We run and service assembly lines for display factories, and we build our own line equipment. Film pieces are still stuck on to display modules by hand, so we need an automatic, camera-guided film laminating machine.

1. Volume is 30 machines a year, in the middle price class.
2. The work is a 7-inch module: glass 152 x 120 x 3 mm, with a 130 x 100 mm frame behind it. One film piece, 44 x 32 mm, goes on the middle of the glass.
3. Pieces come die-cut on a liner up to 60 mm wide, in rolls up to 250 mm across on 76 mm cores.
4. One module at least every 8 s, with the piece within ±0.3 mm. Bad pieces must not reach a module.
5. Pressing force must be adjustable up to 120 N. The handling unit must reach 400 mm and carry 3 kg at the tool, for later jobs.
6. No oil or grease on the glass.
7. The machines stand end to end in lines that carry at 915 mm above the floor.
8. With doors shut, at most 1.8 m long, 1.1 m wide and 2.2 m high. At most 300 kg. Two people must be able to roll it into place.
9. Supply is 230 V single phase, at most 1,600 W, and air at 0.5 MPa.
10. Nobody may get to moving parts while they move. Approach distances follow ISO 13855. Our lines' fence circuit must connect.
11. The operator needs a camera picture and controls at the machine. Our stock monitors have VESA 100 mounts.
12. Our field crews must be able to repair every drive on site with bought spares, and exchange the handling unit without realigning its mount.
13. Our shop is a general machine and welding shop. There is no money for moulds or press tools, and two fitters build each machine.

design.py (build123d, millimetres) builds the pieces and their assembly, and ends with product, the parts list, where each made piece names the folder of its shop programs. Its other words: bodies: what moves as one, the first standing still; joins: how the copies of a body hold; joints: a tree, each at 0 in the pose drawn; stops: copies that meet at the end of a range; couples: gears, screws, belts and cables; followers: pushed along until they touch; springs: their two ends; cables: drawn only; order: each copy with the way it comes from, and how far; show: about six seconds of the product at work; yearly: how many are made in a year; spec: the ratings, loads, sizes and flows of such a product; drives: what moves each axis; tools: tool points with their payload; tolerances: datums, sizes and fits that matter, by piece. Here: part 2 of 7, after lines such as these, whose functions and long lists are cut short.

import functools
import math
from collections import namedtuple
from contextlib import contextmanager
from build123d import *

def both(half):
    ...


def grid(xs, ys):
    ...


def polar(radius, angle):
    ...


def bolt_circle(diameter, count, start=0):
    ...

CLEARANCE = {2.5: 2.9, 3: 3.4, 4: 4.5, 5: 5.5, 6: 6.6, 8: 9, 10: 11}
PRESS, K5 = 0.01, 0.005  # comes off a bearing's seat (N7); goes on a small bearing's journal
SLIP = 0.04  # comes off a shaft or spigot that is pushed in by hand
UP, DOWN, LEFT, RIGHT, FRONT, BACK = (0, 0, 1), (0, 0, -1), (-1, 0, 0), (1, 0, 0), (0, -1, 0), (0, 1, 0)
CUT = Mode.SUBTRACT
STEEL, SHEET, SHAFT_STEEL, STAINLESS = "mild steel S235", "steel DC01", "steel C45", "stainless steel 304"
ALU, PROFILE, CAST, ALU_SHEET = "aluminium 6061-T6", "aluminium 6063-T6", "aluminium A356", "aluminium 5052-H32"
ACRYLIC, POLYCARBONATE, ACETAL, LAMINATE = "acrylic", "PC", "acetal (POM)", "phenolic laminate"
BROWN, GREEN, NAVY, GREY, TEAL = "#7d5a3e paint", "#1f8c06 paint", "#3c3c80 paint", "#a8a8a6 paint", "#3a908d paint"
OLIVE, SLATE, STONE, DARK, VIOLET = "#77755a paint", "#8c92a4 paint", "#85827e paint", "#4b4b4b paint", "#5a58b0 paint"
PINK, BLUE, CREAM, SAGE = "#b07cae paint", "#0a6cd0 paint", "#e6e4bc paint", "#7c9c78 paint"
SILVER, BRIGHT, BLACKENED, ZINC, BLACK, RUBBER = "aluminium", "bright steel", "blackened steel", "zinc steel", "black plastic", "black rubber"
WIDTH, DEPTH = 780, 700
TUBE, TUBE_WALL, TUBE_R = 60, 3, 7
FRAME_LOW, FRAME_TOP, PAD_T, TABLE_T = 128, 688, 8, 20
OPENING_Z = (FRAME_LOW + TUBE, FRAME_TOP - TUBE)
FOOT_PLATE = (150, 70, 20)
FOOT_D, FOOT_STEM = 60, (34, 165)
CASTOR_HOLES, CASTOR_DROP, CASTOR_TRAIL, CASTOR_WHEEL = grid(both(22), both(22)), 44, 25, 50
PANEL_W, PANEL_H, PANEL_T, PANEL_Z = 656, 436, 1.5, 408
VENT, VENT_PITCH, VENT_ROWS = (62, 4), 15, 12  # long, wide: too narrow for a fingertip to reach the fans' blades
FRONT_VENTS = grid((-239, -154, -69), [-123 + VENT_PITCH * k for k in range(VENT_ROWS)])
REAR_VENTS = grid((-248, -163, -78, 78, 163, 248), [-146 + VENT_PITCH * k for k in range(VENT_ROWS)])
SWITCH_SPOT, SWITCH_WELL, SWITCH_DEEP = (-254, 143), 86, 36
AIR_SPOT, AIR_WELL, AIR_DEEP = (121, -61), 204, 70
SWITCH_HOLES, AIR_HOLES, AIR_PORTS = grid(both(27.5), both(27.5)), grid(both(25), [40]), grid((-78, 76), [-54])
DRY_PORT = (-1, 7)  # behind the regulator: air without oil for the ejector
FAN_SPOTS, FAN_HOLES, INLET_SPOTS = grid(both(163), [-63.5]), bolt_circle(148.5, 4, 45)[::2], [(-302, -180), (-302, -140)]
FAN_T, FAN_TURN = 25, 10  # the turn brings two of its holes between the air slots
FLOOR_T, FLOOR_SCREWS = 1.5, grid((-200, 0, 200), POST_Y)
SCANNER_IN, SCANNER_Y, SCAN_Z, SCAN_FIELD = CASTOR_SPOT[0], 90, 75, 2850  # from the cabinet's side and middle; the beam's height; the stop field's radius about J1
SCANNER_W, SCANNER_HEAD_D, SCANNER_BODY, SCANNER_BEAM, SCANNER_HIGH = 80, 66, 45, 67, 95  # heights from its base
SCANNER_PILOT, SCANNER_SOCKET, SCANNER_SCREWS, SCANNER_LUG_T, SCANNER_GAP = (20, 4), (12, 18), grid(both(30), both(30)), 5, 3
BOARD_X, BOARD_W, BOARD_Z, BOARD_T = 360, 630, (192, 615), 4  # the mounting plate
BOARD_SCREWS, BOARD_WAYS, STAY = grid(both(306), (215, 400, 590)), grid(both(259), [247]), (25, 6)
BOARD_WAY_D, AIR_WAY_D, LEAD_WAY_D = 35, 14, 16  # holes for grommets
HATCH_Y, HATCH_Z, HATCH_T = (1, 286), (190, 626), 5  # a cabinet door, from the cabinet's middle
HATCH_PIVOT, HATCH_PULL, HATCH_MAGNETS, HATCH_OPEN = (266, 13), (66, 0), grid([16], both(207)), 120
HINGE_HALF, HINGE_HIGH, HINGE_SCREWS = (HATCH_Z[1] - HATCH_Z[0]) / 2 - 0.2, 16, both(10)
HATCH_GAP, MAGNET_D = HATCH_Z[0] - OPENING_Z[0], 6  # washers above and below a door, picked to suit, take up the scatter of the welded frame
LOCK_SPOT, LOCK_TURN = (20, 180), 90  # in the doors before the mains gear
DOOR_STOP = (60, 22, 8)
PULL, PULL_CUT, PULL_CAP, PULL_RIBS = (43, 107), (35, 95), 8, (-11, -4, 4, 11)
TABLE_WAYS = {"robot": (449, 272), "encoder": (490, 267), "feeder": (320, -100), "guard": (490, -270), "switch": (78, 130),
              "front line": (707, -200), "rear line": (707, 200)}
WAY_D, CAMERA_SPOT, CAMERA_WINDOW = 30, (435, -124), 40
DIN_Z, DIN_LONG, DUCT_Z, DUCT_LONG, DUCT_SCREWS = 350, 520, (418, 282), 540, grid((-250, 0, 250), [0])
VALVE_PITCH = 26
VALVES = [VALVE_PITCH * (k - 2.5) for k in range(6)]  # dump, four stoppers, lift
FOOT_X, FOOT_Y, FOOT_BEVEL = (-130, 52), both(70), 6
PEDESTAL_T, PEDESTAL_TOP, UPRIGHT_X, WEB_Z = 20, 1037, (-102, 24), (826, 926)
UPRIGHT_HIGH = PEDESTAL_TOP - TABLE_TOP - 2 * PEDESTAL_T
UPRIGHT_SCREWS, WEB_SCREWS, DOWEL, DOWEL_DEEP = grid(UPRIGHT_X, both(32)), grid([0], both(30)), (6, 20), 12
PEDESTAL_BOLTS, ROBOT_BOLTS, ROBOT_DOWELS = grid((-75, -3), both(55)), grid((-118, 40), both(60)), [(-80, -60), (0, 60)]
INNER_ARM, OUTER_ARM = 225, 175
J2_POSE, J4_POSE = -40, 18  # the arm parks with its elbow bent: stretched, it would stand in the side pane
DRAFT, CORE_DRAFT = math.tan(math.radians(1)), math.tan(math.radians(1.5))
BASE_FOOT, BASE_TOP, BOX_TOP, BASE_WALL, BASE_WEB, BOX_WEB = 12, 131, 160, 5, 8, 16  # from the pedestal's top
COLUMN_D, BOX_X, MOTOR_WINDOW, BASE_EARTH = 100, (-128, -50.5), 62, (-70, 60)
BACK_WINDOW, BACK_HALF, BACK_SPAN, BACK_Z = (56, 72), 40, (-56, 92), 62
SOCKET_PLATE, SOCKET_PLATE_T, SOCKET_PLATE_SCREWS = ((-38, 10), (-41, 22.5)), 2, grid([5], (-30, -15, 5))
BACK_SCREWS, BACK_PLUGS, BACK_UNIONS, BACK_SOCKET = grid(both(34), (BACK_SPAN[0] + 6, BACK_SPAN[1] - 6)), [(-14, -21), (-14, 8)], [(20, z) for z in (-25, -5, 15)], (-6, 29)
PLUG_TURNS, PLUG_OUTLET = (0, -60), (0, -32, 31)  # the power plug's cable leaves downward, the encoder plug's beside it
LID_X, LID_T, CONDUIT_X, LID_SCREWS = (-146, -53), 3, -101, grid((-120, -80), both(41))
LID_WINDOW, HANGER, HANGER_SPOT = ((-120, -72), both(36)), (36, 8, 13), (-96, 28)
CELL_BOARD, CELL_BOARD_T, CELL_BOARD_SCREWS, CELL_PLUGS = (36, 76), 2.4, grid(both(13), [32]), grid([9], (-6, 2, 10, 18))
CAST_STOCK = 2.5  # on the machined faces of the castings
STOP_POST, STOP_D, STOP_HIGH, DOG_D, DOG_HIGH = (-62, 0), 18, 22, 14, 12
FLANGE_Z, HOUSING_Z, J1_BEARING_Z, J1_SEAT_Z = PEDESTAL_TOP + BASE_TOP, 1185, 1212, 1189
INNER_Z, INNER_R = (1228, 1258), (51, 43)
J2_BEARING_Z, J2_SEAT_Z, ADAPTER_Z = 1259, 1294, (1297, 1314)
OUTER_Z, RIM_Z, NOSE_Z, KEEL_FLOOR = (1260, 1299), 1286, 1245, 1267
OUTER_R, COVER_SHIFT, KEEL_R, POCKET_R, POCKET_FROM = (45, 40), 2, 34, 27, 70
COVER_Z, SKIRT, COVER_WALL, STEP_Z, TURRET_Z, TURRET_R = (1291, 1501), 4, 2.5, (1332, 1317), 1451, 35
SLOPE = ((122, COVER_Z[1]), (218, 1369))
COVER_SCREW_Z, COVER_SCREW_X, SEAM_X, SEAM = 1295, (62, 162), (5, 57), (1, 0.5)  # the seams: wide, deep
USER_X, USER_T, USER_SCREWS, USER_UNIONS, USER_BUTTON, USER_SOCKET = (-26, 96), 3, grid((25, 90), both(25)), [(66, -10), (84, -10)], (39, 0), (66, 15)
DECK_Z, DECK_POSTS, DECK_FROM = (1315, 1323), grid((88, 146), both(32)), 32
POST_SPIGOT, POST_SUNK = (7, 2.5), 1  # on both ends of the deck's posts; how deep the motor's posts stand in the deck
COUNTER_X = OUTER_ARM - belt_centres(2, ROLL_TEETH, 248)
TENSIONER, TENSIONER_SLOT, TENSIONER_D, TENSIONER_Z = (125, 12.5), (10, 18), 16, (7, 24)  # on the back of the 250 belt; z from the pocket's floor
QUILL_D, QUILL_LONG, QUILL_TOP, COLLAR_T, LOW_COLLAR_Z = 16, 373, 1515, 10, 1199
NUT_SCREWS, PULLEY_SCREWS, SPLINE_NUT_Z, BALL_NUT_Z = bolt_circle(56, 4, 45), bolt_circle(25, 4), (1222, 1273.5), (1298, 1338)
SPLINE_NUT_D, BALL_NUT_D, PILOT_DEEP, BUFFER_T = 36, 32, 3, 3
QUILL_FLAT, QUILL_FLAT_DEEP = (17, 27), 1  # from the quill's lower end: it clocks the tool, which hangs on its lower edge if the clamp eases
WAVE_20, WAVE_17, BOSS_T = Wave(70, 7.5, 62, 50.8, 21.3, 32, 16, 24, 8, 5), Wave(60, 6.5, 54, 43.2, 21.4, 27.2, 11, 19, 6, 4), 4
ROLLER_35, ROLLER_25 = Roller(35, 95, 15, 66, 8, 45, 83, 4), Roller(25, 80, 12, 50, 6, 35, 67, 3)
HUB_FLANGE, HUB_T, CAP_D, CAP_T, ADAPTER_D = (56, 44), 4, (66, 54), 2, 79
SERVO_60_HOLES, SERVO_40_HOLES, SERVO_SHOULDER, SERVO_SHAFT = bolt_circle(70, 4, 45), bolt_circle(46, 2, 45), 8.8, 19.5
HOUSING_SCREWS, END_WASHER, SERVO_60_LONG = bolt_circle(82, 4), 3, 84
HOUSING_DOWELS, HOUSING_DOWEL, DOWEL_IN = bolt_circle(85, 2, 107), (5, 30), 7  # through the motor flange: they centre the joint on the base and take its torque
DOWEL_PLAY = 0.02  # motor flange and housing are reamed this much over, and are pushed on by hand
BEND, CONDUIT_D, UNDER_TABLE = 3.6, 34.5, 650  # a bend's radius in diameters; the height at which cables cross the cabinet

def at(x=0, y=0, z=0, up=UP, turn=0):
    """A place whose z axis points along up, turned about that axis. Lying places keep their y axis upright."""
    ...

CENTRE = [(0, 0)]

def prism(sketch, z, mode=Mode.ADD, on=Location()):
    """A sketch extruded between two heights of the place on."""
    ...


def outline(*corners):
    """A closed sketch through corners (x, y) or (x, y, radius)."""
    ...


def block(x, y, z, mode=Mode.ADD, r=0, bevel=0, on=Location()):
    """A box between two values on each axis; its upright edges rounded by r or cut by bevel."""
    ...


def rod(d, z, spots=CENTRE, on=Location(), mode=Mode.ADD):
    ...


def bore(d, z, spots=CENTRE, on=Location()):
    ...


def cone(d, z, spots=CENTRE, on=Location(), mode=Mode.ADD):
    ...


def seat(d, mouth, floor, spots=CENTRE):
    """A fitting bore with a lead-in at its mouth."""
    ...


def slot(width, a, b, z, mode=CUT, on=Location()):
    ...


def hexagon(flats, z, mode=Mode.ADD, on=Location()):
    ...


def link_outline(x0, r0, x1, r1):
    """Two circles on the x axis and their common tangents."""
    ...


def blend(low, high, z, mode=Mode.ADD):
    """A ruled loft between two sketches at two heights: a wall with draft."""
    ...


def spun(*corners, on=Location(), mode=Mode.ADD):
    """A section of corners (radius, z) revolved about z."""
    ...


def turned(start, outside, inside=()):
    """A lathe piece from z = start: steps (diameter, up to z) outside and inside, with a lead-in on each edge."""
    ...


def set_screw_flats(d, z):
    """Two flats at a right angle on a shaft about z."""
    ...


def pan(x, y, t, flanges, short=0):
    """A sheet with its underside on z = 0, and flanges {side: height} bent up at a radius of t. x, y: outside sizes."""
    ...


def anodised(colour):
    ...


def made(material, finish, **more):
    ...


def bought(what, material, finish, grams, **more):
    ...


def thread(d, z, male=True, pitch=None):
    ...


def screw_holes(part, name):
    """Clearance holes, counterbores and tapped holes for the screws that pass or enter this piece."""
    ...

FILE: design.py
@made(STEEL, BROWN)
def make_plate_stay():
    # carries the mounting plate
    with BuildPart() as part:
        block((-STAY[1], 0), both(STAY[0] / 2), (0, OPENING_Z[1] - OPENING_Z[0]))
        screw_holes(part, "Plate stay")
    return part.part


@bought("levelling foot M20 x 150, pad 60", "steel", SAGE, 720, threads=[thread(20, FOOT_STEM)])
def make_levelling_foot():
    with BuildPart() as part:
        spun((0, 0), (FOOT_D / 2, 0), (FOOT_D / 2, 9), (28.5, 10), (FOOT_D / 2, 11), (FOOT_D / 2, 18), (26, 21), (0, 21))
        hexagon(30, (21, FOOT_STEM[0]))
        rod(20, FOOT_STEM)
    return part.part


@bought("swivel castor 50 with brake, plate 55 x 55", "steel", BLACKENED, 80)
def make_castor_plate():
    with BuildPart() as part:
        block(both(27.5), both(27.5), (-3, 0), r=4)
        rod(20, (-7, -3))
        rod(28, (-11, -7))  # ball race
        screw_holes(part, "Castor plate")
    return part.part


@bought("swivel castor 50 with brake, plate 55 x 55", "steel", BLACKENED, 110)
def make_castor_fork():
    # its brake pedal is drawn fast to it
    with BuildPart() as part:
        rod(38, (-14, -3))
        bore(20.1, (-7, -3))
        bore(28.1, (-11.1, -6.9))
        prism(outline((-20, -12), (30, -12), (CASTOR_TRAIL + 9, -CASTOR_DROP - 9, 7), (CASTOR_TRAIL - 8, -CASTOR_DROP - 9, 7)), both(16), on=at(up=RIGHT))
        block(both(13.5), (-30, 60), (-60, -16), CUT)
        rod(8, both(16.5), [(CASTOR_TRAIL, -CASTOR_DROP)], at(up=RIGHT))
        prism(outline((26, -13), (65, -14), (65, -16), (45, -19), (26, -16)), both(10), on=at(up=RIGHT))  # brake pedal
    return part.part


@bought("swivel castor 50 with brake, plate 55 x 55", "PA6", "#3a3a3a plastic", 70)
def make_castor_wheel():
    with BuildPart() as part:
        spun((4, -12.5), (CASTOR_WHEEL / 2, -12.5, 5), (CASTOR_WHEEL / 2, 12.5, 5), (4, 12.5), on=at(0, CASTOR_TRAIL, -CASTOR_DROP, RIGHT))
    return part.part


@made(ALU, anodised(NAVY))
def make_table():
    with BuildPart() as part:
        block((0, WIDTH), both(DEPTH / 2), (0, TABLE_T), r=3)
        bore(WAY_D, (0, TABLE_T), TABLE_WAYS.values())
        block(both(CAMERA_WINDOW / 2), both(CAMERA_WINDOW / 2), (0, TABLE_T), CUT, r=7, on=at(*CAMERA_SPOT))
        screw_holes(part, "Table")
    return part.part


@bought("flanged cable bush for a 30 mm hole, 22 long, ribbed", "PA6", BLACK, 4)
def make_cable_bush():
    with BuildPart() as part:
        low = -TABLE_T - 2
        spun((13.5, 2, 1), (18, 2), (18, 0), (WAY_D / 2 + 0.04, 0), (WAY_D / 2 + 0.04, low + 2), (14.5, low), (13.5, low, 0.8))
    return part.part


@made(SHEET, BROWN)
def make_cabinet_floor():
    # screwed under the lower rails, between the foot plates
    with BuildPart() as part:
        block(both(WIDTH / 2 - 18), both(DEPTH / 2 - FOOT_PLATE[1] - 6), (0, FLOOR_T))
        block(both(WIDTH / 2 - FOOT_PLATE[0] - 6), both(DEPTH / 2 - 18), (0, FLOOR_T))
        window = both(SCANNER_W / 2 + SCANNER_GAP)
        for side in both(1):
            block(window, window, (0, FLOOR_T), CUT, r=6, on=at(side * (WIDTH / 2 - SCANNER_IN), side * SCANNER_Y))
        screw_holes(part, "Cabinet floor")
    return part.part


@made(STEEL, BROWN)
def make_scanner_lug():
    # about the scanner's axis; x points to the side rail, to which it is welded level
    with BuildPart() as part:
        half, rail = SCANNER_W / 2, SCANNER_IN - TUBE
        prism(outline((-half, -half, 5), (rail, -half), (rail, half), (-half, half, 5)), (-SCANNER_LUG_T, 0))
        bore(SCANNER_PILOT[0] + 0.5, (-SCANNER_LUG_T, 0))
        screw_holes(part, "Scanner lug")
    return part.part


@bought(f"safety laser scanner 24 V 6 W, 80 x 80 x 95, type 3, PL d, 270 degrees, 3 m at 50 mm resolution, 60 ms, two OSSD outputs, field set to {SCAN_FIELD} mm round J1",
        "aluminium", "#202020 paint", 800)
def make_safety_scanner():
    # stands on z = 0 and looks along x; a keyed M12 socket in its base
    with BuildPart() as part:
        r, (pilot, proud) = SCANNER_HEAD_D / 2, SCANNER_PILOT
        block(both(SCANNER_W / 2), both(SCANNER_W / 2), (0, SCANNER_BODY), r=6)
        spun((0, SCANNER_BODY), (r, SCANNER_BODY), (r - 6, SCANNER_HIGH, 4), (0, SCANNER_HIGH))
        turned(-SCANNER_SOCKET[1], [(SCANNER_SOCKET[0], -proud), (pilot, proud)])
        screw_holes(part, "Safety scanner")
    return part.part


def vents(spots):
    """Laser-cut air slots."""
    with Locations(*[(x, y, 0) for x, y in spots]):
        Box(*VENT, 4 * PANEL_T, mode=CUT)


@made(SHEET, GREEN)
def make_front_panel():
    with BuildPart() as part:
        block(both(PANEL_W / 2), both(PANEL_H / 2), (0, PANEL_T))
        block(both(SWITCH_WELL / 2), both(SWITCH_WELL / 2), (0, PANEL_T), CUT, r=6, on=at(*SWITCH_SPOT))
        block(both(AIR_WELL / 2), both(AIR_WELL / 2), (0, PANEL_T), CUT, r=6, on=at(*AIR_SPOT))
        vents(FRONT_VENTS)
        screw_holes(part, "Front panel")
    return part.part


@made(SHEET, GREEN)
def make_rear_panel():
    with BuildPart() as part:
        block(both(PANEL_W / 2), both(PANEL_H / 2), (0, PANEL_T))
        bore(16.5, (0, PANEL_T), INLET_SPOTS)
        vents(REAR_VENTS)
        screw_holes(part, "Rear panel")
    return part.part


def well(size, deep):
    """Sizes for pan(): a recess behind a window of the front panel."""
    return both(size / 2 + PANEL_T), both(size / 2 + PANEL_T), PANEL_T, dict.fromkeys((LEFT, RIGHT, FRONT, BACK), deep)


@made(SHEET, GREEN)
def make_switch_well():
    with BuildPart() as part:
        pan(*well(SWITCH_WELL, SWITCH_DEEP))
        bore(13, (0, PANEL_T))
        screw_holes(part, "Switch well")
    return part.part


@made(SHEET, GREEN)
def make_air_well():
    with BuildPart() as part:
        pan(*well(AIR_WELL, AIR_DEEP))
        bore(AIR_WAY_D, (0, PANEL_T), [*AIR_PORTS, DRY_PORT])
        screw_holes(part, "Air well")
    return part.part


@bought("rotary isolator 63 A 400 V, three poles, switch body with terminal shrouds", "PA6", "#3c3c80 plastic", 260)
def make_isolator_body():
    with BuildPart() as part:
        block(both(32), both(32), (-14, 0), r=3)
        block(both(26), both(23), (-78, -14))
        block(both(22), both(32), (-78, -18), bevel=3)
        screw_holes(part, "Isolator body")
    return part.part


@bought("isolator handle, red on yellow, 72 x 72", "PA6", "#c8c400 plastic", 30)
def make_isolator_plate():
    with BuildPart() as part:
        block(both(36), both(36), (0, 9), r=2)
        spun((0, 9), (34, 9), (32, 14), (0, 14))
        bore(12.1, (0, 14))
        bore(20.4, (0, 3))
        screw_holes(part, "Isolator plate")
    return part.part


@bought("isolator handle, red on yellow, 72 x 72", "PA6", "#c40808 plastic", 25)
def make_isolator_knob():
    with BuildPart() as part:
        rod(54, (14, 20))
        rod(12, (-PANEL_T, 14))  # spindle
        rod(20, (0.5, 3))
        prism(outline((-7, -26), (7, -26), (7, 12), (0, 21), (-7, 12)), (20, 33))
    return part.part


@bought("filter-regulator and lubricator G1/4 with gauge and slide valve, 0.05 to 0.9 MPa", "zinc", "#4f8f96 paint", 620)
def make_air_unit():
    with BuildPart() as part:
        block((-28, 36), (28, 46), (0, 3), r=2)  # bracket
        block((-21, 19), (28, 31), (0, 50))
        upright = at(0, 0, 28) * Rot(-90, 0, 0)
        spun((0, -91), (2.5, -91), (2.5, -84), (6, -82), (6, -76), (17, -66), (17, -31), (18, -31), (18, -16), (20, -16), (20, 28), (17, 28),
             (17, 31), (20, 31), (20, 43), (13, 43), (13, 62), (15, 62), (14, 67), (0, 67), on=Pos(-1, 0) * upright)  # filter and regulator
        spun((0, -76), (6, -76), (6, -71), (17, -63), (17, -29), (18, -29), (18, -15), (19, -15), (19, 18), (0, 18), on=Pos(46, 0) * upright)  # lubricator
        spun((0, 17), (14, 17), (14, 31), (7, 31), (7, 44, 5), (0, 44), on=Pos(51, 0) * upright)  # sight dome
        rod(38, (40, 64), [(2, 7)])  # gauge
        rod(11, (2.5, 12), [DRY_PORT])  # push-in fitting in the second gauge port
        bore(6, (2.5, 14), [DRY_PORT])
        line = at(0, 7, 28, RIGHT)
        rod(16, (-70, 68), on=line)
        spun((0, -65), (13, -65), (16, -59), (13, -57), (13, -41), (15, -39), (13, -32), (0, -32), on=line)  # slide valve
        hexagon(19, (-31, -22), on=line)
        screw_holes(part, "Air unit")
    return part.part


@bought("filter-regulator and lubricator G1/4 with gauge and slide valve, 0.05 to 0.9 MPa", "PBT", "#12b4bc plastic", 22)
def make_air_elbow():
    # push-in elbow for 8 mm tube
    with BuildPart() as part:
        block(both(8), both(9), both(8), r=3)
        spun((0, -8), (7, -8), (7, -16), (10, -18), (10, -27), (7, -31), (0, -31), on=Rot(-90, 0, 0))
    return part.part


@bought("fan 120 x 25, 24 V 3 W, with finger guard", "PBT", BLACK, 170)
def make_fan():
    with BuildPart() as part:
        block(both(60), both(60), (-FAN_T, 0), r=6)
        bore(114, (-22, 0))
        for outer in range(114, 50, -14):
            spun((outer / 2 - 5, -25), (outer / 2, -25), (outer / 2, -22), (outer / 2 - 5, -22), mode=CUT)
        for angle in (0, 90):
            block(both(59), both(2), (-25, -22), on=at(turn=angle))
        rod(44, (-22, -3))
        with Locations((0, 0, -11)), PolarLocations(36, 7):
            Box(36, 22, 1.5, rotation=(35, 0, 0))
        screw_holes(part, "Fan")
    return part.part


@bought("cable gland M16 x 1.5", "PA6", BLACK, 9, threads=[thread(16, (0, -9), pitch=1.5)])
def make_cable_gland():
    with BuildPart() as part:
        rod(16, (-9, 0))
        hexagon(21, (0, 4))
        spun((0, 4), (11, 4), (11, 19, 5), (0, 19))
        bore(10, (-9, 19))
    return part.part


@bought("lock nut M16 x 1.5", "PA6", BLACK, 2, threads=[thread(16, (0, 5), False, 1.5)])
def make_gland_nut():
    with BuildPart() as part:
        hexagon(21, (0, 5))
        bore(16, (0, 5))
    return part.part


def door_leaf():
    """Turned over for the other hand."""
    block(HATCH_Y, both((HATCH_Z[1] - HATCH_Z[0]) / 2), both(HATCH_T / 2), r=2)
    block(both(PULL_CUT[0] / 2), both(PULL_CUT[1] / 2), both(HATCH_T), CUT, r=2, on=at(*HATCH_PULL))
    bore(MAGNET_D + 0.1, both(HATCH_T), HATCH_MAGNETS)


@made(ACRYLIC, "clear")
def make_cabinet_door():
    with BuildPart() as part:
        door_leaf()
        screw_holes(part, "Cabinet door")
    return part.part


@made(ACRYLIC, "clear")
def make_control_door():
    # before the mains gear: it opens only with a key
    with BuildPart() as part:
        door_leaf()
        bore(16.5, both(HATCH_T), [LOCK_SPOT])
        screw_holes(part, "Control door")
    return part.part


LOCK_UNIT, LOCK_DEEP = "quarter-turn cabinet lock M16 x 1 with detent, for a 6 mm square key, grip 13", HATCH_T + DOOR_STOP[2]


@bought(LOCK_UNIT, "zinc", "chrome", 16, threads=[thread(16, (0, -LOCK_DEEP), pitch=1)])
def make_lock_body():
    with BuildPart() as part:
        spun((5, -LOCK_DEEP), (8, -LOCK_DEEP), (8, 0), (11, 0), (10, 3), (6.5, 3), (6.5, -5), (5, -5))
    return part.part


@bought(LOCK_UNIT, "zinc", "chrome", 8)
def make_lock_barrel():
    face = -LOCK_DEEP - 0.2
    with BuildPart() as part:
        spun((0, face), (4.95, face), (4.95, -5), (6.4, -5), (6.4, -3), (0, -3))
        block(both(3), both(3), (-LOCK_DEEP - 2, 2.5))
        screw_holes(part, "Lock barrel")
    return part.part


@bought("tongue 28 for a quarter-turn lock, 6 mm square", "steel", ZINC, 7)
def make_lock_tongue():
    # hooks behind the upper door stop
    z = (-LOCK_DEEP - 2.2, -LOCK_DEEP - 0.2)
    with BuildPart() as part:
        block(both(7), (-7, 28), z, r=4)
        block(both(3.02), both(3.02), z, CUT)
    return part.part


@made(ALU, SILVER)
def make_pivot_block():
    with BuildPart() as part:
        block(both(16), both(HATCH_PIVOT[1] - HATCH_T), both(HINGE_HIGH / 2))
        bore(5, both(HINGE_HIGH))
        screw_holes(part, "Pivot block")
    return part.part


@bought("recessed pull 107 x 43, snap-in, for 5 mm panels", "ABS", "#cfcdd0 plastic", 24)
def make_door_pull():
    with BuildPart() as part:
        block(both(PULL[0] / 2), both(PULL[1] / 2), (0, 3), r=4)
        block(both(PULL_CUT[0] / 2 - 0.2), both(PULL_CUT[1] / 2 - 0.2), (-14, 0), r=2)
        for side in both(1):
            edge = PULL_CUT[0] / 2
            prism(outline((side * (edge - 0.3), -5.1), (side * (edge + 0.7), -5.1), (side * (edge - 0.3), -9)), both(10), on=at(up=FRONT))
        block(both(PULL_CUT[0] / 2 - 1.7), both(PULL_CUT[1] / 2 - 2), (-12.5, 3), CUT, r=1)
        for x in PULL_RIBS:
            block((x - 1, x + 1), both(PULL_CUT[1] / 2 - 1), (-13, -10))  # grip ribs
        for end in both(1):
            block(both(PULL[0] / 2), (end * (PULL[1] / 2 - PULL_CAP), end * PULL[1] / 2), (0, 4.5), r=3)  # end caps
    return part.part


# ======================================================================== Controls


@made(STEEL, "#85827e zinc steel")
def make_mounting_plate():
    with BuildPart() as part:
        block(both(BOARD_W / 2), BOARD_Z, (0, BOARD_T), r=3)
        bore(BOARD_WAY_D, (0, BOARD_T), BOARD_WAYS)
        screw_holes(part, "Mounting plate")
    return part.part


def lugs(high):
    return grid([0], both(high / 2 + 6))


def cased_unit(wide, high, deep, sockets):
    """A control unit on a back plate with two lugs, with cooling slots and a row of sockets on its face."""
    block(both(wide / 2), both(high / 2 + 12), (0, 2), r=3)
    block(both(wide / 2), both(high / 2), (2, deep), r=2)
    with Locations((0, 0, deep)):
        with GridLocations(1, high / sockets, 1, sockets):
            Box(16, 0.7 * high / sockets, 12)
    with Locations(*[(x, 0, deep * k / 8) for x in both(wide / 2) for k in range(2, 7)]):
        Box(2, 0.7 * high, 3, mode=CUT)


@bought("AC servo driver 230 V for 100 to 200 W, 1.6 A rated, 4.8 A peak, with torque limit, dynamic brake and 24 V 1 A brake output", "PC-ABS", "#30343a plastic", 800)
def make_servo_driver():
    with BuildPart() as part:
        cased_unit(42, 150, 130, 4)
        screw_holes(part, "Servo driver")
    return part.part


@bought("stepper driver 24 to 80 V, 7.2 A", "aluminium", "#20242a paint", 550)
def make_stepper_driver():
    with BuildPart() as part:
        cased_unit(48, 140, 97, 3)
        screw_holes(part, "Stepper driver")
    return part.part


@bought("speed controller for a 230 V 120 W induction motor", "ABS", "#d8d4c8 plastic", 300)
def make_speed_controller():
    with BuildPart() as part:
        cased_unit(52, 100, 90, 2)
        screw_holes(part, "Speed controller")
    return part.part


@bought("power supply 230 V to 48 V 7.3 A 350 W, enclosed", "aluminium", SILVER, 760)
def make_stepper_supply():
    with BuildPart() as part:
        cased_unit(50, 150, 115, 2)
        screw_holes(part, "Stepper supply")
    return part.part


@bought("power supply 230 V to 24 V 8.3 A 200 W, enclosed", "aluminium", SILVER, 660)
def make_control_supply():
    with BuildPart() as part:
        cased_unit(40, 150, 115, 2)
        screw_holes(part, "Control supply")
    return part.part


@bought("LED light controller 24 V 2 A", "aluminium", "#20242a paint", 300)
def make_light_controller():
    with BuildPart() as part:
        cased_unit(40, 110, 85, 3)
        screw_holes(part, "Light controller")
    return part.part


@bought("mains filter 250 V 16 A", "steel", BRIGHT, 280)
def make_mains_filter():
    with BuildPart() as part:
        cased_unit(48, 85, 40, 2)
        screw_holes(part, "Mains filter")
    return part.part


@bought("valve island, five 5/2 solenoid valves 24 V 1 W and a 3/2 dump valve, with flow controls and pressure switch", "aluminium", "#c8ccd2 paint", 900)
def make_valve_island():
    with BuildPart() as part:
        block(both(79), both(32), (0, 2), r=3)
        block(both(79), both(20), (2, 24))
        with Locations((0, 0, 44)):
            with GridLocations(VALVE_PITCH, 1, len(VALVES), 1):
                Box(23, 40, 40)
        screw_holes(part, "Valve island")
    return part.part


@bought("vacuum ejector -60 kPa with supply and blow-off valves 24 V 1 W, filter and pressure switch", "PBT", "#d8d4c8 plastic", 140)
def make_vacuum_ejector():
    with BuildPart() as part:
        cased_unit(70, 40, 28, 1)
        screw_holes(part, "Vacuum ejector")
    return part.part


@bought("fanless industrial PC 24 V 45 W with vision software", "aluminium", "#30343a paint", 2600)
def make_vision_computer():
    with BuildPart() as part:
        block(both(80), both(125), (0, 2), r=3)
        block(both(80), both(110), (2, 64), r=3)
        with Locations((0, 0, 68)):
            with GridLocations(12, 1, 13, 1):
                Box(3, 210, 8)
        screw_holes(part, "Vision computer")
    return part.part


@bought("ring terminal M5 for a 2.5 mm2 earth wire", "copper", BRIGHT, 2)
def make_earth_lug():
    with BuildPart() as part:
        rod(12, (0, 1))
        block((4, 16), both(2.5), (0, 1))
        rod(5, (8, 16), [(0, 3)], at(up=RIGHT))
        bore(5.3, (0, 1))
    return part.part


@bought("weld stud M5 x 10, ISO 13918 PT, steel 4.8, copper plated", STEEL, "copper plated steel", 1.4, threads=[thread(5, (2, 10))])
def make_earth_stud():
    with BuildPart() as part:
        rod(6.5, (0, 1))
        rod(5, (0, 10))
    return part.part


@bought("top-hat rail EN 60715, 35 x 7.5, 520 long", "steel", ZINC, 170)
def make_top_hat_rail():
    with BuildPart() as part:
        half = [(12.5, 1), (12.5, 7.5), (17.5, 7.5), (17.5, 6.5), (13.5, 6.5), (13.5, 0)]
        prism(outline(*half, *[(-y, z) for y, z in half[::-1]]), both(DIN_LONG / 2), on=at(up=RIGHT))
        screw_holes(part, "Top hat rail")
    return part.part


@bought("slotted wiring duct 30 x 40, 540 long", "PVC", "#9aa0a4 plastic", 150)
def make_wiring_duct():
    with BuildPart() as part:
        block(both(DUCT_LONG / 2), both(15), (0, 40))
        block(both(DUCT_LONG / 2), both(13.5), (2, 40), CUT)
        with Locations((0, 0, 30)):
            with GridLocations(25, 1, 21, 1):
                Box(10, 40, 40, mode=CUT)
        screw_holes(part, "Wiring duct")
    return part.part


def rail_unit(wide, high, deep):
    """A unit whose foot clips round the 35 mm top-hat rail."""
    block(both(wide / 2), both(high / 2), (4, 0.7 * deep))
    block(both(wide / 2), both(22.5), (0.7 * deep, deep))
    block(both(wide), both(17.5), (6.5, 7.5), CUT)
    block(both(wide), both(16.9), (0, 6.5), CUT)


@bought("circuit breaker 230 V, two poles, C16, with rail clip", "PA6", "#e4e4e0 plastic", 220)
def make_circuit_breaker():
    with BuildPart() as part:
        rail_unit(36, 82, 75)
        block(both(16), both(4), (75, 84))
    return part.part


@bought("contactor 18 A, coil 24 V, with mirror contact and rail clip", "PA6", "#50545a plastic", 350)
def make_contactor():
    with BuildPart() as part:
        rail_unit(45, 78, 92)
    return part.part


@bought("two-channel safety relay 24 V, with feedback loop and rail clip", "PA6", "#e0c010 plastic", 180)
def make_safety_relay():
    with BuildPart() as part:
        rail_unit(23, 96, 112)
    return part.part


@bought("PLC 24 V, 24 inputs, 16 outputs, with four-axis motion control and rail clip", "PC-ABS", "#c4c8c8 plastic", 600)
def make_logic_controller():
    with BuildPart() as part:
        rail_unit(130, 90, 82)
    return part.part


@bought("terminal block, 14 poles 4 mm2 with earth, with rail clip", "PA6", "#8c9498 plastic", 140)
def make_terminal_block():
    with BuildPart() as part:
        rail_unit(84, 56, 48)
    return part.part


# ======================================================================== Pedestal


@made(ALU, anodised(STONE))
def make_pedestal_foot():
    with BuildPart() as part:
        block(FOOT_X, FOOT_Y, (0, PEDESTAL_T), bevel=FOOT_BEVEL)
        screw_holes(part, "Pedestal foot")
    return part.part


@made(ALU, anodised(STONE))
def make_pedestal_upright():
    with BuildPart() as part:
        block(both(PEDESTAL_T / 2), FOOT_Y, (0, UPRIGHT_HIGH))
        screw_holes(part, "Pedestal upright")
    return part.part


@made(ALU, anodised(STONE))
def make_pedestal_web():
    with BuildPart() as part:
        block(both((UPRIGHT_X[1] - UPRIGHT_X[0] - PEDESTAL_T) / 2), both(PEDESTAL_T / 2), both((WEB_Z[1] - WEB_Z[0]) / 2))
        screw_holes(part, "Pedestal web")
    return part.part


@made(ALU, anodised(STONE))
def make_pedestal_top():
    with BuildPart() as part:
        block(FOOT_X, FOOT_Y, (-PEDESTAL_T, 0), bevel=FOOT_BEVEL)
        bore(6, (-DOWEL_DEEP - 1, 0), ROBOT_DOWELS)
        screw_holes(part, "Pedestal top")
    return part.part


@bought("straight locating pin 6 x 20, diamond head 8 long with lands of 1, hardened, press-in shank 6 p6", "steel", BRIGHT, 4)
def make_diamond_dowel():
    # relieved toward the round dowel, so that any robot goes on any pedestal
    with BuildPart() as part:
        d, long = DOWEL
        turned(0, [(d + 2 * PRESS, DOWEL_DEEP), (d - SLIP / 2, long)])
        for side in both(1):
            prism(outline((-d / 2, 0.5 * side), (0, 2.4 * side), (d / 2, 0.5 * side), (d / 2, d * side), (-d / 2, d * side)), (DOWEL_DEEP, long), CUT)
    return part.part


# ======================================================================== Robot: castings and cover
def base_outline(grow, front=None):
    """The base in plan: the round column and the box behind it, or the box alone up to x = front."""
    r, back = COLUMN_D / 2 + grow, BOX_X[0] - grow
    if front:
        return outline((back, -r, 9 + grow), (front + grow, -r, 9 + grow), (front + grow, r, 9 + grow), (back, r, 9 + grow))
    with BuildSketch() as sketch:
        with BuildLine():
            FilletPolyline((0, r), (back, r), (back, -r), (0, -r), radius=9 + grow)
            ThreePointArc((0, -r), (r, 0), (0, r))
        make_face()
    return sketch.sketch

def base_casting(stock=0, cored=True):
    """The base as it is cast, open below; stock is left on the faces that are machined."""
    def grow(z):
        return (BASE_TOP / 2 - z) * DRAFT

    def room(z):
        return grow(BASE_TOP / 2) - BASE_WALL + (BASE_TOP / 2 - z) * CORE_DRAFT

    def slab(front, half, bevel, more):
        back, front, half = FOOT_X[0] - stock - more, front + min(more, 0.3), half + more
        side = [(back, half - bevel - stock), (back + bevel + stock, half), (front - bevel, half), (front, half - bevel)]
        return outline(*side, *[(x, -y) for x, y in side[::-1]])
    with BuildPart() as casting:
        for x, half, top, bevel in ((FOOT_X[1], FOOT_Y[1], BASE_FOOT, FOOT_BEVEL), (BOX_X[0] + 3, BACK_HALF, BACK_Z + BACK_SPAN[1], 0.5)):
            blend(slab(x, half, bevel, (top + stock) * DRAFT), slab(x, half, bevel, 0), (-stock, top))  # the foot, and the pad for the connector plate
        for top, front in ((BASE_TOP + stock, None), (BOX_TOP + stock, BOX_X[1])):
            low = BASE_FOOT - 1 if front is None else BASE_TOP + stock
            blend(base_outline(grow(low), front), base_outline(grow(top), front), (low, top))
        for low, top, front in ((-stock, BASE_TOP - BASE_WEB, None), (BASE_TOP - BASE_WEB, BOX_TOP - BOX_WEB, BOX_X[1])) if cored else ():
            blend(base_outline(room(low), front), base_outline(room(top), front), (low, top), CUT)
    return casting.part


@made(CAST, TEAL)
def make_robot_base():
    with BuildPart() as part:
        add(base_casting())
        block((FOOT_X[0] - 5, FOOT_X[0]), both(80), (0, BOX_TOP), CUT)
        block(both(MOTOR_WINDOW / 2), both(MOTOR_WINDOW / 2), (BASE_TOP - BASE_WEB - 1, BASE_TOP), CUT, r=8)
        block(*LID_WINDOW, (BOX_TOP - BOX_WEB - 1, BOX_TOP), CUT, r=8)
        block(both(BACK_WINDOW[0] / 2), both(BACK_WINDOW[1] / 2), (-12, 0), CUT, r=6, on=at(FOOT_X[0], 0, BACK_Z, LEFT))
        bore(6, (0, BASE_FOOT), ROBOT_DOWELS)
        seat(HOUSING_DOWEL[0], BASE_TOP, BASE_TOP - DOWEL_IN - 4, HOUSING_DOWELS)
        screw_holes(part, "Robot base")
    return part.part


def inner_arm_casting(stock=0, cored=True):
    """The inner arm as it is cast: two pockets below, with a rib between them."""
    high = INNER_Z[1] - INNER_Z[0]

    def plan(z):
        return link_outline(0, INNER_R[0] - z * DRAFT, INNER_ARM, INNER_R[1] - z * DRAFT)

    def pocket(side, inset):
        return outline(*[(x, side * y, 9 - inset) for x, y in ((66 + inset, 3 + inset), (192 - inset, 3 + inset), (192 - inset, 37 - inset), (66 + inset, 41.5 - inset))])
    with BuildPart() as casting:
        blend(plan(-stock), plan(high + stock), (-stock, high + stock))
        if cored:
            for side in both(1):
                blend(pocket(side, -stock * 2 * DRAFT), pocket(side, (high - 7) * 2 * DRAFT), (-stock, high - 7), CUT)
            fillet(casting.edges().filter_by_position(Axis.Z, high - 7.1, high - 6.9), 3)
    return casting.part


@made(CAST, TEAL)
def make_inner_arm():
    with BuildPart() as part:
        high = INNER_Z[1] - INNER_Z[0]
        add(inner_arm_casting())
        seat(HUB_FLANGE[0], 0, HUB_T - 1)
        seat(CAP_D[0], high, high - CAP_T)
        seat(HUB_FLANGE[1], high, high - HUB_T + 1, [(INNER_ARM, 0)])
        seat(CAP_D[1], 0, CAP_T, [(INNER_ARM, 0)])
        screw_holes(part, "Inner arm")
    return part.part


def outer_plan(grow):
    return link_outline(COVER_SHIFT, OUTER_R[0] + grow, OUTER_ARM, OUTER_R[1] + grow)


def outer_arm_casting(stock=0, cored=True):
    """The outer arm as it is cast, its top face on z = 0: rim, elbow boss, keel with the belt pocket, and nose."""
    rim, keel, nose, floor = (z - OUTER_Z[1] for z in (RIM_Z, OUTER_Z[0], NOSE_Z, KEEL_FLOOR))
    with BuildPart() as casting:
        blend(outer_plan(rim * DRAFT), outer_plan(stock * DRAFT), (rim, stock))
        cone((87 + 2 * (keel - stock - rim) * DRAFT, 87), (keel - stock, rim), [(1, 0)])
        blend(*[link_outline(40, KEEL_R + (z - rim) * DRAFT, OUTER_ARM - 5, KEEL_R + (z - rim) * DRAFT) for z in (keel - stock, rim)], (keel - stock, rim))
        cone((72 + 2 * (nose - stock - rim) * DRAFT, 72), (nose - stock, rim), [(OUTER_ARM, 0)])
        if cored:
            blend(*[link_outline(POCKET_FROM, r, OUTER_ARM, r) for r in (POCKET_R - CAST_STOCK + floor * CORE_DRAFT, POCKET_R - CAST_STOCK)], (floor + stock, stock), CUT)
    return casting.part


def post_seats(face, inward):
    """For the spigots of the deck's posts. Two reamed seats, bored with the nuts' seats, keep ball nut and spline nut in line; the other two are loose."""
    d, floor = POST_SPIGOT[0], face + inward * (POST_SPIGOT[1] + 1)
    seat(d, face, floor, DECK_POSTS[::3])
    bore(d + 0.5, (face, floor), DECK_POSTS[1:3])


@made(CAST, TEAL)
def make_outer_arm():
    with BuildPart() as part:
        top = OUTER_Z[1]
        add(outer_arm_casting())
        slot(2 * POCKET_R, (POCKET_FROM, 0), (OUTER_ARM, 0), (KEEL_FLOOR - top, 0))
        seat(ROLLER_25.d, OUTER_Z[0] - top, J2_BEARING_Z + ROLLER_25.wide - top)
        bore(46, (OUTER_Z[0] - top, 0))
        bore(ROLLER_25.pitch + 4, (OUTER_Z[0] - top, J2_BEARING_Z + ROLLER_25.wide + 1 - top))  # clears the bearing's inner ring
        bore(ADAPTER_D + 1, (ADAPTER_Z[0] - top, 0))  # lets the motor flange down on to the circular spline, which centres it
        seat(WAVE_17.d, ADAPTER_Z[0] - top, J2_SEAT_Z - top)
        post_seats(0, -1)
        seat(48, NOSE_Z - top, KEEL_FLOOR - top, [(OUTER_ARM, 0)])
        seat(13 - PRESS, KEEL_FLOOR - top, KEEL_FLOOR - 5 - top, [(COUNTER_X, 0)])
        bore(10, (OUTER_Z[0] - top, 0), [(COUNTER_X, 0)])
        for wide, deep in ((CLEARANCE[4], KEEL_FLOOR - OUTER_Z[0]), (9, 3)):
            slot(wide, *grid(TENSIONER[:1], TENSIONER_SLOT), (OUTER_Z[0] - top, OUTER_Z[0] + deep - top))
        screw_holes(part, "Outer arm")
    return part.part


def cover_body(wall):
    """The cover's outside (wall = 0) or the room in it, with the skirt's edge on z = 0."""
    low, side = COVER_Z[0], at(up=FRONT)
    top, turret, drop = COVER_Z[1] - low - wall, TURRET_Z - low - wall, 1.7 * wall
    (x0, z0), (x1, z1) = SLOPE
    with BuildPart() as skirt:
        prism(outer_plan(SKIRT if not wall else 0.3), (0, 60))
        prism(outline((-60, STEP_Z[0] - low - wall), (230, STEP_Z[1] - low - wall), (230, 70), (-60, 70)), both(60), CUT, side)
    with BuildPart() as body:
        prism(outer_plan(-wall), (0, top + 1))
        prism(outline((-60, -1), (x1, -1), (x1, z1 - low - drop), (x0 - 0.5 * wall, top, 14 - wall), (-60, top)), both(60), Mode.INTERSECT, side)
        bore(2 * (TURRET_R - 2 + wall), (turret, top), [(OUTER_ARM, 0)])  # scoop behind the quill
        rod(2 * (TURRET_R - wall), (60, turret), [(OUTER_ARM, 0)])
        add(skirt.part)
    return body.part


@made("PA12", TEAL)
def make_robot_cover():
    with BuildPart() as part:
        top = COVER_Z[1] - COVER_Z[0]
        add(cover_body(0))
        blend(outer_plan(SKIRT - 0.2), outer_plan(-0.2), [z - COVER_Z[0] for z in STEP_Z[::-1]])  # the skirt runs up into the nose
        for x in SEAM_X:
            with BuildPart(mode=CUT):
                block((x - SEAM[0] / 2, x + SEAM[0] / 2), both(60), (0, top))
                prism(outer_plan(-SEAM[1]), (0, top), CUT)
                prism(outer_plan(SKIRT - SEAM[1]), (0, STEP_Z[0] - COVER_Z[0]), CUT)
        add(cover_body(COVER_WALL), mode=CUT)
        rod(10, (top - 8, top - 1), USER_SCREWS)
        bore(4, (top - 8, top), USER_SCREWS)  # for heat-set inserts
        bore(38, (100, top), [(OUTER_ARM, 0)])
        block((-22, 93), both(19), (top - 4, top), CUT, r=6)
        screw_holes(part, "Robot cover")
    return part.part


@made(ALU, anodised(TEAL))
def make_base_lid():
    with BuildPart() as part:
        block(LID_X, both(COLUMN_D / 2 - 1), (0, LID_T), r=7)
        bore(32.5, (0, LID_T), [(CONDUIT_X, 0)])
        screw_holes(part, "Base lid")
    return part.part


@made(ALU, anodised(TEAL))
def make_connector_plate():
    with BuildPart() as part:
        block(both(BACK_HALF), BACK_SPAN, (0, LID_T), r=4)
        bore(20.5, (0, LID_T), BACK_PLUGS)
        bore(12.5, (0, LID_T), BACK_UNIONS)
        block(both(14), both(5), (0, LID_T), CUT, r=2, on=at(*BACK_SOCKET))
        screw_holes(part, "Connector plate")
    return part.part


@made(ALU, anodised(TEAL))
def make_socket_plate():
    with BuildPart() as part:
        block(*SOCKET_PLATE, (0, SOCKET_PLATE_T), r=5)
        bore(20.5, (0, SOCKET_PLATE_T), BACK_PLUGS)
        screw_holes(part, "Socket plate")
    return part.part


@made(ALU, anodised(TEAL))
def make_user_plate():
    with BuildPart() as part:
        block(USER_X, both(30), (0, USER_T), r=8)
        for d, spots in ((32.5, CENTRE), (16.5, [USER_BUTTON]), (12.5, USER_UNIONS)):
            bore(d, (0, USER_T), spots)
        block(both(14), both(5), (0, USER_T), CUT, r=2, on=at(*USER_SOCKET))
        screw_holes(part, "User plate")
    return part.part


@bought("conduit fitting M32 x 1.5, straight, swivelling, for 34.5 conduit", "PA6", "#1c3c3c plastic", 40, threads=[thread(32, (0, -8), pitch=1.5)])
def make_conduit_fitting():
    with BuildPart() as part:
        rod(32, (-8, 0))
        hexagon(42, (0, 12))
        rod(36, (12, 24))
        prism(outline(*[polar(22.5 - k % 2 * 1.5, 10 * k) for k in range(36)]), (24, 51))
        bore(27, (-8, 51))
        bore(CONDUIT_D + 0.1, (30, 51))
    return part.part


@bought("conduit fitting M32 x 1.5, 45 degrees, swivelling, for 34.5 conduit", "PA6", "#3a908d plastic", 50, threads=[thread(32, (0, -8), pitch=1.5)])
def make_conduit_elbow():
    with BuildPart() as part:
        bend = Pos(0, 0, 27) * Rot(45, 0, 0)
        rod(32, (-8, 0))
        rod(44, (0, 8))
        hexagon(39, (8, 17))
        rod(33, (17, 27))
        with Locations(bend):
            Sphere(17)
        rod(33, (0, 14), on=bend)
        prism(outline(*[polar(23.5 - k % 2 * 1.5, 10 * k) for k in range(36)]), (12, 39), on=bend)
        bore(27, (-8, 32))
        bore(26, (-4, 39), on=bend)
        bore(CONDUIT_D + 0.1, (20, 39), on=bend)
    return part.part


@bought("push-in bulkhead union for 6 mm tube, M12 x 1", "brass", BLACKENED, 14, threads=[thread(12, (0, -14), pitch=1)])
def make_air_union():
    with BuildPart() as part:
        rod(12, (-14, 0))
        hexagon(14, (0, 4))
        rod(11, (4, 9))
        bore(6, (-14, 9))
    return part.part


@bought("D-sub socket, 15 pins", "steel", ZINC, 10)
def make_signal_socket():
    with BuildPart() as part:
        block(both(19.6), both(6.2), (0, 1), r=1)
        prism(outline((-11.5, -4, 2), (11.5, -4, 2), (13, 4, 2), (-13, 4, 2)), (-9, 6))
        screw_holes(part, "Signal socket")
    return part.part


def make_round_socket():
    with BuildPart() as part:
        rod(20, (-12, 0))
        rod(26, (0, 3))
        rod(22, (3, 16))
        bore(17, (6, 16))
        block(both(1), (7, 9), (6, 15))  # key
    return part.part


def make_round_plug():
    # its coupling ring is drawn fast to it
    _, long, high = PLUG_OUTLET
    with BuildPart() as part:
        prism(outline(*[polar(13.5 - k % 2 * 0.5, 10 * k) for k in range(36)]), (7, 20))
        spun((0, 20), (11, 20), (11, high + 11, 6), (0, high + 11))
        rod(19, (0, -long), [(0, high)], at(up=FRONT))
        spun((6.8, 7), (11, 7), (11, 16), (6.8, 16), mode=CUT)
    return part.part


@bought("push button M16 x 1, lit, 24 V, changeover, releases the brakes of J3 and J4", "PC", "#58c0bc plastic", 12, threads=[thread(16, (0, -18), pitch=1)])
def make_brake_button():
    with BuildPart() as part:
        rod(16, (-18, 0))
        spun((0, 0), (11.5, 0), (11.5, 14, 10), (0, 14))
    return part.part


@bought("rubber buffer sleeve 18 x 22 on a steel bush 13 x 9", "rubber", TEAL, 15)
def make_stop_sleeve():
    with BuildPart() as part:
        rod(STOP_D, (0, STOP_HIGH))
        screw_holes(part, "Stop sleeve")
    return part.part


@bought("rubber buffer sleeve 14 x 12 on a steel bush 10 x 6.6", "rubber", TEAL, 5)
def make_stop_dog():
    with BuildPart() as part:
        rod(DOG_D, (0, DOG_HIGH))
        screw_holes(part, "Stop dog")
    return part.part


@made("FR4", "green plastic")
def make_backup_board():
    # feeds the four absolute encoders from a cell while the power is off
    with BuildPart() as part:
        block(both(CELL_BOARD[0] / 2), both(CELL_BOARD[1] / 2), (0, CELL_BOARD_T))
        bore(2.6, (0, CELL_BOARD_T), [(-2, 16.2), (-14, -30.2)])  # fixing holes of the cell's holder
        screw_holes(part, "Backup board")
    return part.part


@made(ALU, SILVER)
def make_board_hanger():
    # under the base's lid: board and cell come out with it
    with BuildPart() as part:
        block(both(HANGER[0] / 2), both(HANGER[1] / 2), (-HANGER[2], 0))
        screw_holes(part, "Board hanger")
    return part.part


# ======================================================================== Robot: J1 and J2
def servo_60(long):
    """Flange on z = 0, pilot 50, four holes on 70."""
    block(both(30), both(30), (-7, 0), r=8)
    block(both(30), both(30), (24 - long, -7), bevel=16.5)
    block(both(28), both(28), (-long, 24 - long), bevel=14)  # encoder
    block((-26, -14), both(12), (-long - 8, -long))  # power and encoder plugs
    rod(50 - SLIP, (0, 3))
    bore(17.1, (-50, 3))


@bought("AC servo motor 60 mm, 230 V 200 W, 0.64 N m, shaft seal, 17-bit absolute encoder", "aluminium", "#26282c paint", 730)
def make_j1_motor():
    with BuildPart() as part:
        servo_60(SERVO_60_LONG)
        screw_holes(part, "J1 motor")
    return part.part


@bought("AC servo motor 60 mm, 230 V 200 W, 0.64 N m, shaft seal, 17-bit absolute encoder", "aluminium", "#26282c paint", 730)
def make_j2_motor():
    with BuildPart() as part:
        servo_60(SERVO_60_LONG)
        screw_holes(part, "J2 motor")
    return part.part


def servo_60_shaft():
    rod(17, (-49.9, SERVO_SHOULDER))
    rod(14, (SERVO_SHOULDER, SERVO_SHAFT))
    block(both(2.5), (0, 9), (SERVO_SHOULDER + 0.5, SERVO_SHAFT - 0.5))  # key


@bought("AC servo motor 60 mm, 230 V 200 W, 0.64 N m, shaft seal, 17-bit absolute encoder", "steel", BRIGHT, 120)
def make_j1_rotor():
    with BuildPart() as part:
        servo_60_shaft()
        screw_holes(part, "J1 rotor")
    return part.part


@bought("AC servo motor 60 mm, 230 V 200 W, 0.64 N m, shaft seal, 17-bit absolute encoder", "steel", BRIGHT, 120)
def make_j2_rotor():
    with BuildPart() as part:
        servo_60_shaft()
        screw_holes(part, "J2 rotor")
    return part.part


def circular_spline(wave):
    """Seats on z = 0; the cup hangs below and the motor comes from above."""
    turned(0, [(wave.d - SLIP / 2, wave.wide)], [(wave.teeth + 0.1, wave.wide)])


def flexspline(wave):
    r, low = wave.teeth / 2 - 0.2, -wave.cup
    spun((wave.hole / 2, low), (wave.boss / 2, low), (wave.boss / 2, low + 0.3), (r, low + 0.3, 2.5), (r, wave.wide), (r - 0.8, wave.wide),
         (r - 0.8, low + 1.1, 1.7), (wave.boss / 2, low + 1.1), (wave.boss / 2, low + BOSS_T), (wave.hole / 2, low + BOSS_T))


def wave_generator(wave, motor_face):
    """Ordered with a 14 mm bore and keyway."""
    rod(wave.teeth - 2.1, (0, wave.wide - 0.3))
    spun((0.38 * wave.teeth, 4), (0.44 * wave.teeth, 4), (0.44 * wave.teeth, wave.wide), (0.38 * wave.teeth, wave.wide), mode=CUT)
    rod(0.07 * wave.teeth, (4, 5.5), bolt_circle(0.82 * wave.teeth, 23))  # balls of the thin bearing
    rod(23, (0, motor_face - SERVO_SHOULDER))
    bore(14, (0, motor_face))
    block(both(2.5), (0, 9.3), (0, motor_face), CUT)


@bought("strain wave reducer, cup component set 20, 50 to 1, 25 N m", "cast iron", "grey steel", 130)
def make_j1_circular_spline():
    with BuildPart() as part:
        circular_spline(WAVE_20)
        screw_holes(part, "J1 circular spline")
    return part.part


@bought("strain wave reducer, cup component set 20, 50 to 1, 25 N m", "alloy steel", BRIGHT, 56)
def make_j1_flexspline():
    with BuildPart() as part:
        flexspline(WAVE_20)
        screw_holes(part, "J1 flexspline")
    return part.part


@bought("strain wave reducer, cup component set 20, 50 to 1, 25 N m", "bearing steel", BRIGHT, 84)
def make_j1_wave_generator():
    with BuildPart() as part:
        wave_generator(WAVE_20, J1_SEAT_Z - FLANGE_Z)
    return part.part


@bought("strain wave reducer, cup component set 17, 50 to 1, 16 N m, boss drilled for M4", "cast iron", "grey steel", 85)
def make_j2_circular_spline():
    with BuildPart() as part:
        circular_spline(WAVE_17)
        screw_holes(part, "J2 circular spline")
    return part.part


@bought("strain wave reducer, cup component set 17, 50 to 1, 16 N m, boss drilled for M4", "alloy steel", BRIGHT, 36)
def make_j2_flexspline():
    with BuildPart() as part:
        flexspline(WAVE_17)
        screw_holes(part, "J2 flexspline")
    return part.part


@bought("strain wave reducer, cup component set 17, 50 to 1, 16 N m, boss drilled for M4", "bearing steel", BRIGHT, 54)
def make_j2_wave_generator():
    with BuildPart() as part:
        wave_generator(WAVE_17, ADAPTER_Z[1] - J2_SEAT_Z)
    return part.part


def roller_ring(size, outer):
    """One ring of a crossed roller bearing; the rollers are drawn with the inner one."""
    edge, race, middle = (size.d if outer else size.hole) / 2, size.pitch / 2 + 0.05 * outer, size.wide / 2
    spun((edge, 0), (race, 0), (race, middle - 3), (race + 3, middle), (race, middle + 3), (race, size.wide), (edge, size.wide))


@bought("bolted crossed roller bearing 35 x 95 x 15, sealed both sides, static 22.3 kN", "bearing steel", TEAL, 370)
def make_j1_bearing_outer_ring():
    with BuildPart() as part:
        roller_ring(ROLLER_35, True)
        screw_holes(part, "J1 bearing outer ring")
    return part.part


@bought("bolted crossed roller bearing 35 x 95 x 15, sealed both sides, static 22.3 kN", "bearing steel", BRIGHT, 250)
def make_j1_bearing_inner_ring():
    with BuildPart() as part:
        roller_ring(ROLLER_35, False)
        screw_holes(part, "J1 bearing inner ring")
    return part.part


@bought("bolted crossed roller bearing 25 x 80 x 12, sealed both sides, static 10.6 kN", "bearing steel", BRIGHT, 260)
def make_j2_bearing_outer_ring():
    with BuildPart() as part:
        roller_ring(ROLLER_25, True)
        screw_holes(part, "J2 bearing outer ring")
    return part.part


@bought("bolted crossed roller bearing 25 x 80 x 12, sealed both sides, static 10.6 kN", "bearing steel", BRIGHT, 140)
def make_j2_bearing_inner_ring():
    with BuildPart() as part:
        roller_ring(ROLLER_25, False)
        screw_holes(part, "J2 bearing inner ring")
    return part.part


def output_hub(wave, size, flange, long):
    """From the flexspline through the bearing's bore; its flange lies under z = 0, between bearing and arm."""
    turned(-HUB_T, [(flange - SLIP, 0), (size.hole - SLIP, long), (wave.hole - SLIP, long + 2)])


@made(SHAFT_STEEL, BLACKENED)
def make_j1_hub():
    with BuildPart() as part:
        output_hub(WAVE_20, ROLLER_35, HUB_FLANGE[0], J1_BEARING_Z + ROLLER_35.wide - J1_SEAT_Z - WAVE_20.cup)
        screw_holes(part, "J1 hub")
    return part.part


@made(SHAFT_STEEL, BLACKENED)
def make_j2_hub():
    with BuildPart() as part:
        output_hub(WAVE_17, ROLLER_25, HUB_FLANGE[1], J2_SEAT_Z - WAVE_17.cup - J2_BEARING_Z)
        screw_holes(part, "J2 hub")
    return part.part


def boss_ring(wave):
    """Spreads the force of the screws over the flexspline's boss."""
    rod(wave.boss, (0, CAP_T))
    bore(wave.hole, (0, CAP_T))


@made(STAINLESS, BRIGHT)
def make_j1_boss_ring():
    with BuildPart() as part:
        boss_ring(WAVE_20)
        screw_holes(part, "J1 boss ring")
    return part.part


@made(STAINLESS, BRIGHT)
def make_j2_boss_ring():
    with BuildPart() as part:
        boss_ring(WAVE_17)
        screw_holes(part, "J2 boss ring")
    return part.part


def seal_groove(inside, z):
    """A face groove for an O-ring of 1.5 cord, squeezed by a fifth."""
    spun((inside / 2 - 0.3, z - 1.2), (inside / 2 + 1.8, z - 1.2), (inside / 2 + 1.8, z), (inside / 2 - 0.3, z), mode=CUT)


@made(ALU, anodised(TEAL))
def make_j1_motor_flange():
    with BuildPart() as part:
        high = HOUSING_Z - FLANGE_Z
        turned(0, [(COLUMN_D - 2, 8), (COLUMN_D, high)], [(50, 3.5), (26, 10), (WAVE_20.d, high)])
        seal_groove(73, high)
        seat(HOUSING_DOWEL[0] + DOWEL_PLAY, 0, high, HOUSING_DOWELS)
        seal_groove(53, 1.2)  # toward the motor
        screw_holes(part, "J1 motor flange")
    return part.part


@made(ALU, anodised(TEAL))
def make_j1_housing():
    with BuildPart() as part:
        shelf = J1_BEARING_Z - HOUSING_Z
        turned(0, [(COLUMN_D - 1, 11), (COLUMN_D + 2, shelf + 4)], [(WAVE_20.d, J1_SEAT_Z - HOUSING_Z), (54, shelf - 1), (70, shelf), (ROLLER_35.d, shelf + 4)])
        seat(HOUSING_DOWEL[0] + DOWEL_PLAY, 0, DOWEL_IN + 1, HOUSING_DOWELS)
        screw_holes(part, "J1 housing")
    return part.part


@made(ALU, SILVER)
def make_j2_motor_flange():
    with BuildPart() as part:
        high = ADAPTER_Z[1] - ADAPTER_Z[0]
        turned(0, [(ADAPTER_D, high)], [(WAVE_17.d + 2.6, 0.8), (WAVE_17.d, 7.5), (26, high - 3.5), (50, high)])
        seal_groove(53, high)
        screw_holes(part, "J2 motor flange")
    return part.part


@made(ALU, anodised(TEAL))
def make_shoulder_cap():
    with BuildPart() as part:
        rod(CAP_D[0] - 0.6, (0, CAP_T))
        screw_holes(part, "Shoulder cap")
    return part.part


@made(ALU, anodised(TEAL))
def make_elbow_cap():
    with BuildPart() as part:
        rod(CAP_D[1] - 0.6, (0, CAP_T))
        screw_holes(part, "Elbow cap")
    return part.part


@bought("shaft end washer 5.5 x 20 x 3", "steel", ZINC, 7)
def make_shaft_washer():
    with BuildPart() as part:
        rod(20, (0, END_WASHER))
        screw_holes(part, "Shaft washer")
    return part.part


# ======================================================================== Robot: J3 and J4
def servo_40(long):
    """Flange on z = 0, pilot 30, two holes on 46."""
    block(both(20), both(20), (-5, 0), r=3)
    block(both(20), both(20), (20 - long, -5), bevel=13)
    rod(38, (-long, 20 - long))  # encoder
    block(both(8), (18, 27), (4 - long, 34 - long))  # power and encoder plugs
    rod(30 - SLIP, (0, 2.5))
    bore(8.1, (-40, 2.5))


@bought("AC servo motor 40 mm, 230 V 100 W, 0.32 N m, with 24 V holding brake and 17-bit absolute encoder", "aluminium", "#26282c paint", 640)
def make_j3_motor():
    with BuildPart() as part:
        servo_40(108)
        screw_holes(part, "J3 motor")
    return part.part


@bought("AC servo motor 40 mm, 230 V 100 W, 0.32 N m, with 24 V holding brake and 17-bit absolute encoder", "steel", BRIGHT, 26)
def make_j3_rotor():
    with BuildPart() as part:
        rod(8, (-39.9, 25))
        set_screw_flats(8, (4, 25))
    return part.part


@bought("AC servo motor 40 mm, 230 V 100 W, 0.32 N m, with 24 V holding brake and 17-bit absolute encoder", "aluminium", "#26282c paint", 640)
def make_j4_motor():
    with BuildPart() as part:
        servo_40(108)
        screw_holes(part, "J4 motor")
    return part.part


@bought("AC servo motor 40 mm, 230 V 100 W, 0.32 N m, with 24 V holding brake and 17-bit absolute encoder", "steel", BRIGHT, 26)
def make_j4_rotor():
    with BuildPart() as part:
        rod(8, (-39.9, 25))
        set_screw_flats(8, (4, 25))
    return part.part


QUILL_UNIT = "ball screw spline 16 x 16, 373 long, hollow, with rotary ball nut and rotary spline nut"


@bought(QUILL_UNIT, "bearing steel", BRIGHT, 310)
def make_quill():
    # the screw's helical race is left out
    with BuildPart() as part:
        turned(-QUILL_LONG, [(QUILL_D - SLIP / 2, 0)], [(11, 0)])
        bore(2.4, (60 - QUILL_LONG, 0), bolt_circle(QUILL_D + 0.6, 4, 45))  # spline races
        block((QUILL_D / 2 - QUILL_FLAT_DEEP, QUILL_D), both(QUILL_D), [z - QUILL_LONG for z in QUILL_FLAT], CUT)
    return part.part


def nut_ring(nut):
    """The outer ring of a rotary nut's support bearing; its flange lies on z = 0."""
    spun((nut / 2 + 0.05, -15), (24 - SLIP / 2, -15), (24 - SLIP / 2, 0), (32, 0), (32, 6), (nut / 2 + 0.05, 6), (nut / 2 + 0.05, 2.05),
         (nut / 2 + 2.05, 2.05), (nut / 2 + 2.05, -11.05), (nut / 2 + 0.05, -11.05))


@bought(QUILL_UNIT, "bearing steel", TEAL, 170)
def make_spline_nut_ring():
    with BuildPart() as part:
        nut_ring(SPLINE_NUT_D)
        screw_holes(part, "Spline nut ring")
    return part.part


@bought(QUILL_UNIT, "bearing steel", TEAL, 260)
def make_spline_nut():
    with BuildPart() as part:
        turned(NOSE_Z - SPLINE_NUT_Z[1], [(SPLINE_NUT_D - SLIP / 2, NOSE_Z - SPLINE_NUT_Z[0])], [(QUILL_D + 0.06, NOSE_Z - SPLINE_NUT_Z[0])])
        spun((17, -11), (20, -11), (20, 2), (17, 2))
        rod(2.3, (-20, 20), bolt_circle(QUILL_D + 0.6, 4, 45 - J4_POSE))  # rows of balls
        screw_holes(part, "Spline nut")
    return part.part


@bought(QUILL_UNIT, "bearing steel", BRIGHT, 190)
def make_ball_nut_ring():
    with BuildPart() as part:
        nut_ring(BALL_NUT_D)
        screw_holes(part, "Ball nut ring")
    return part.part
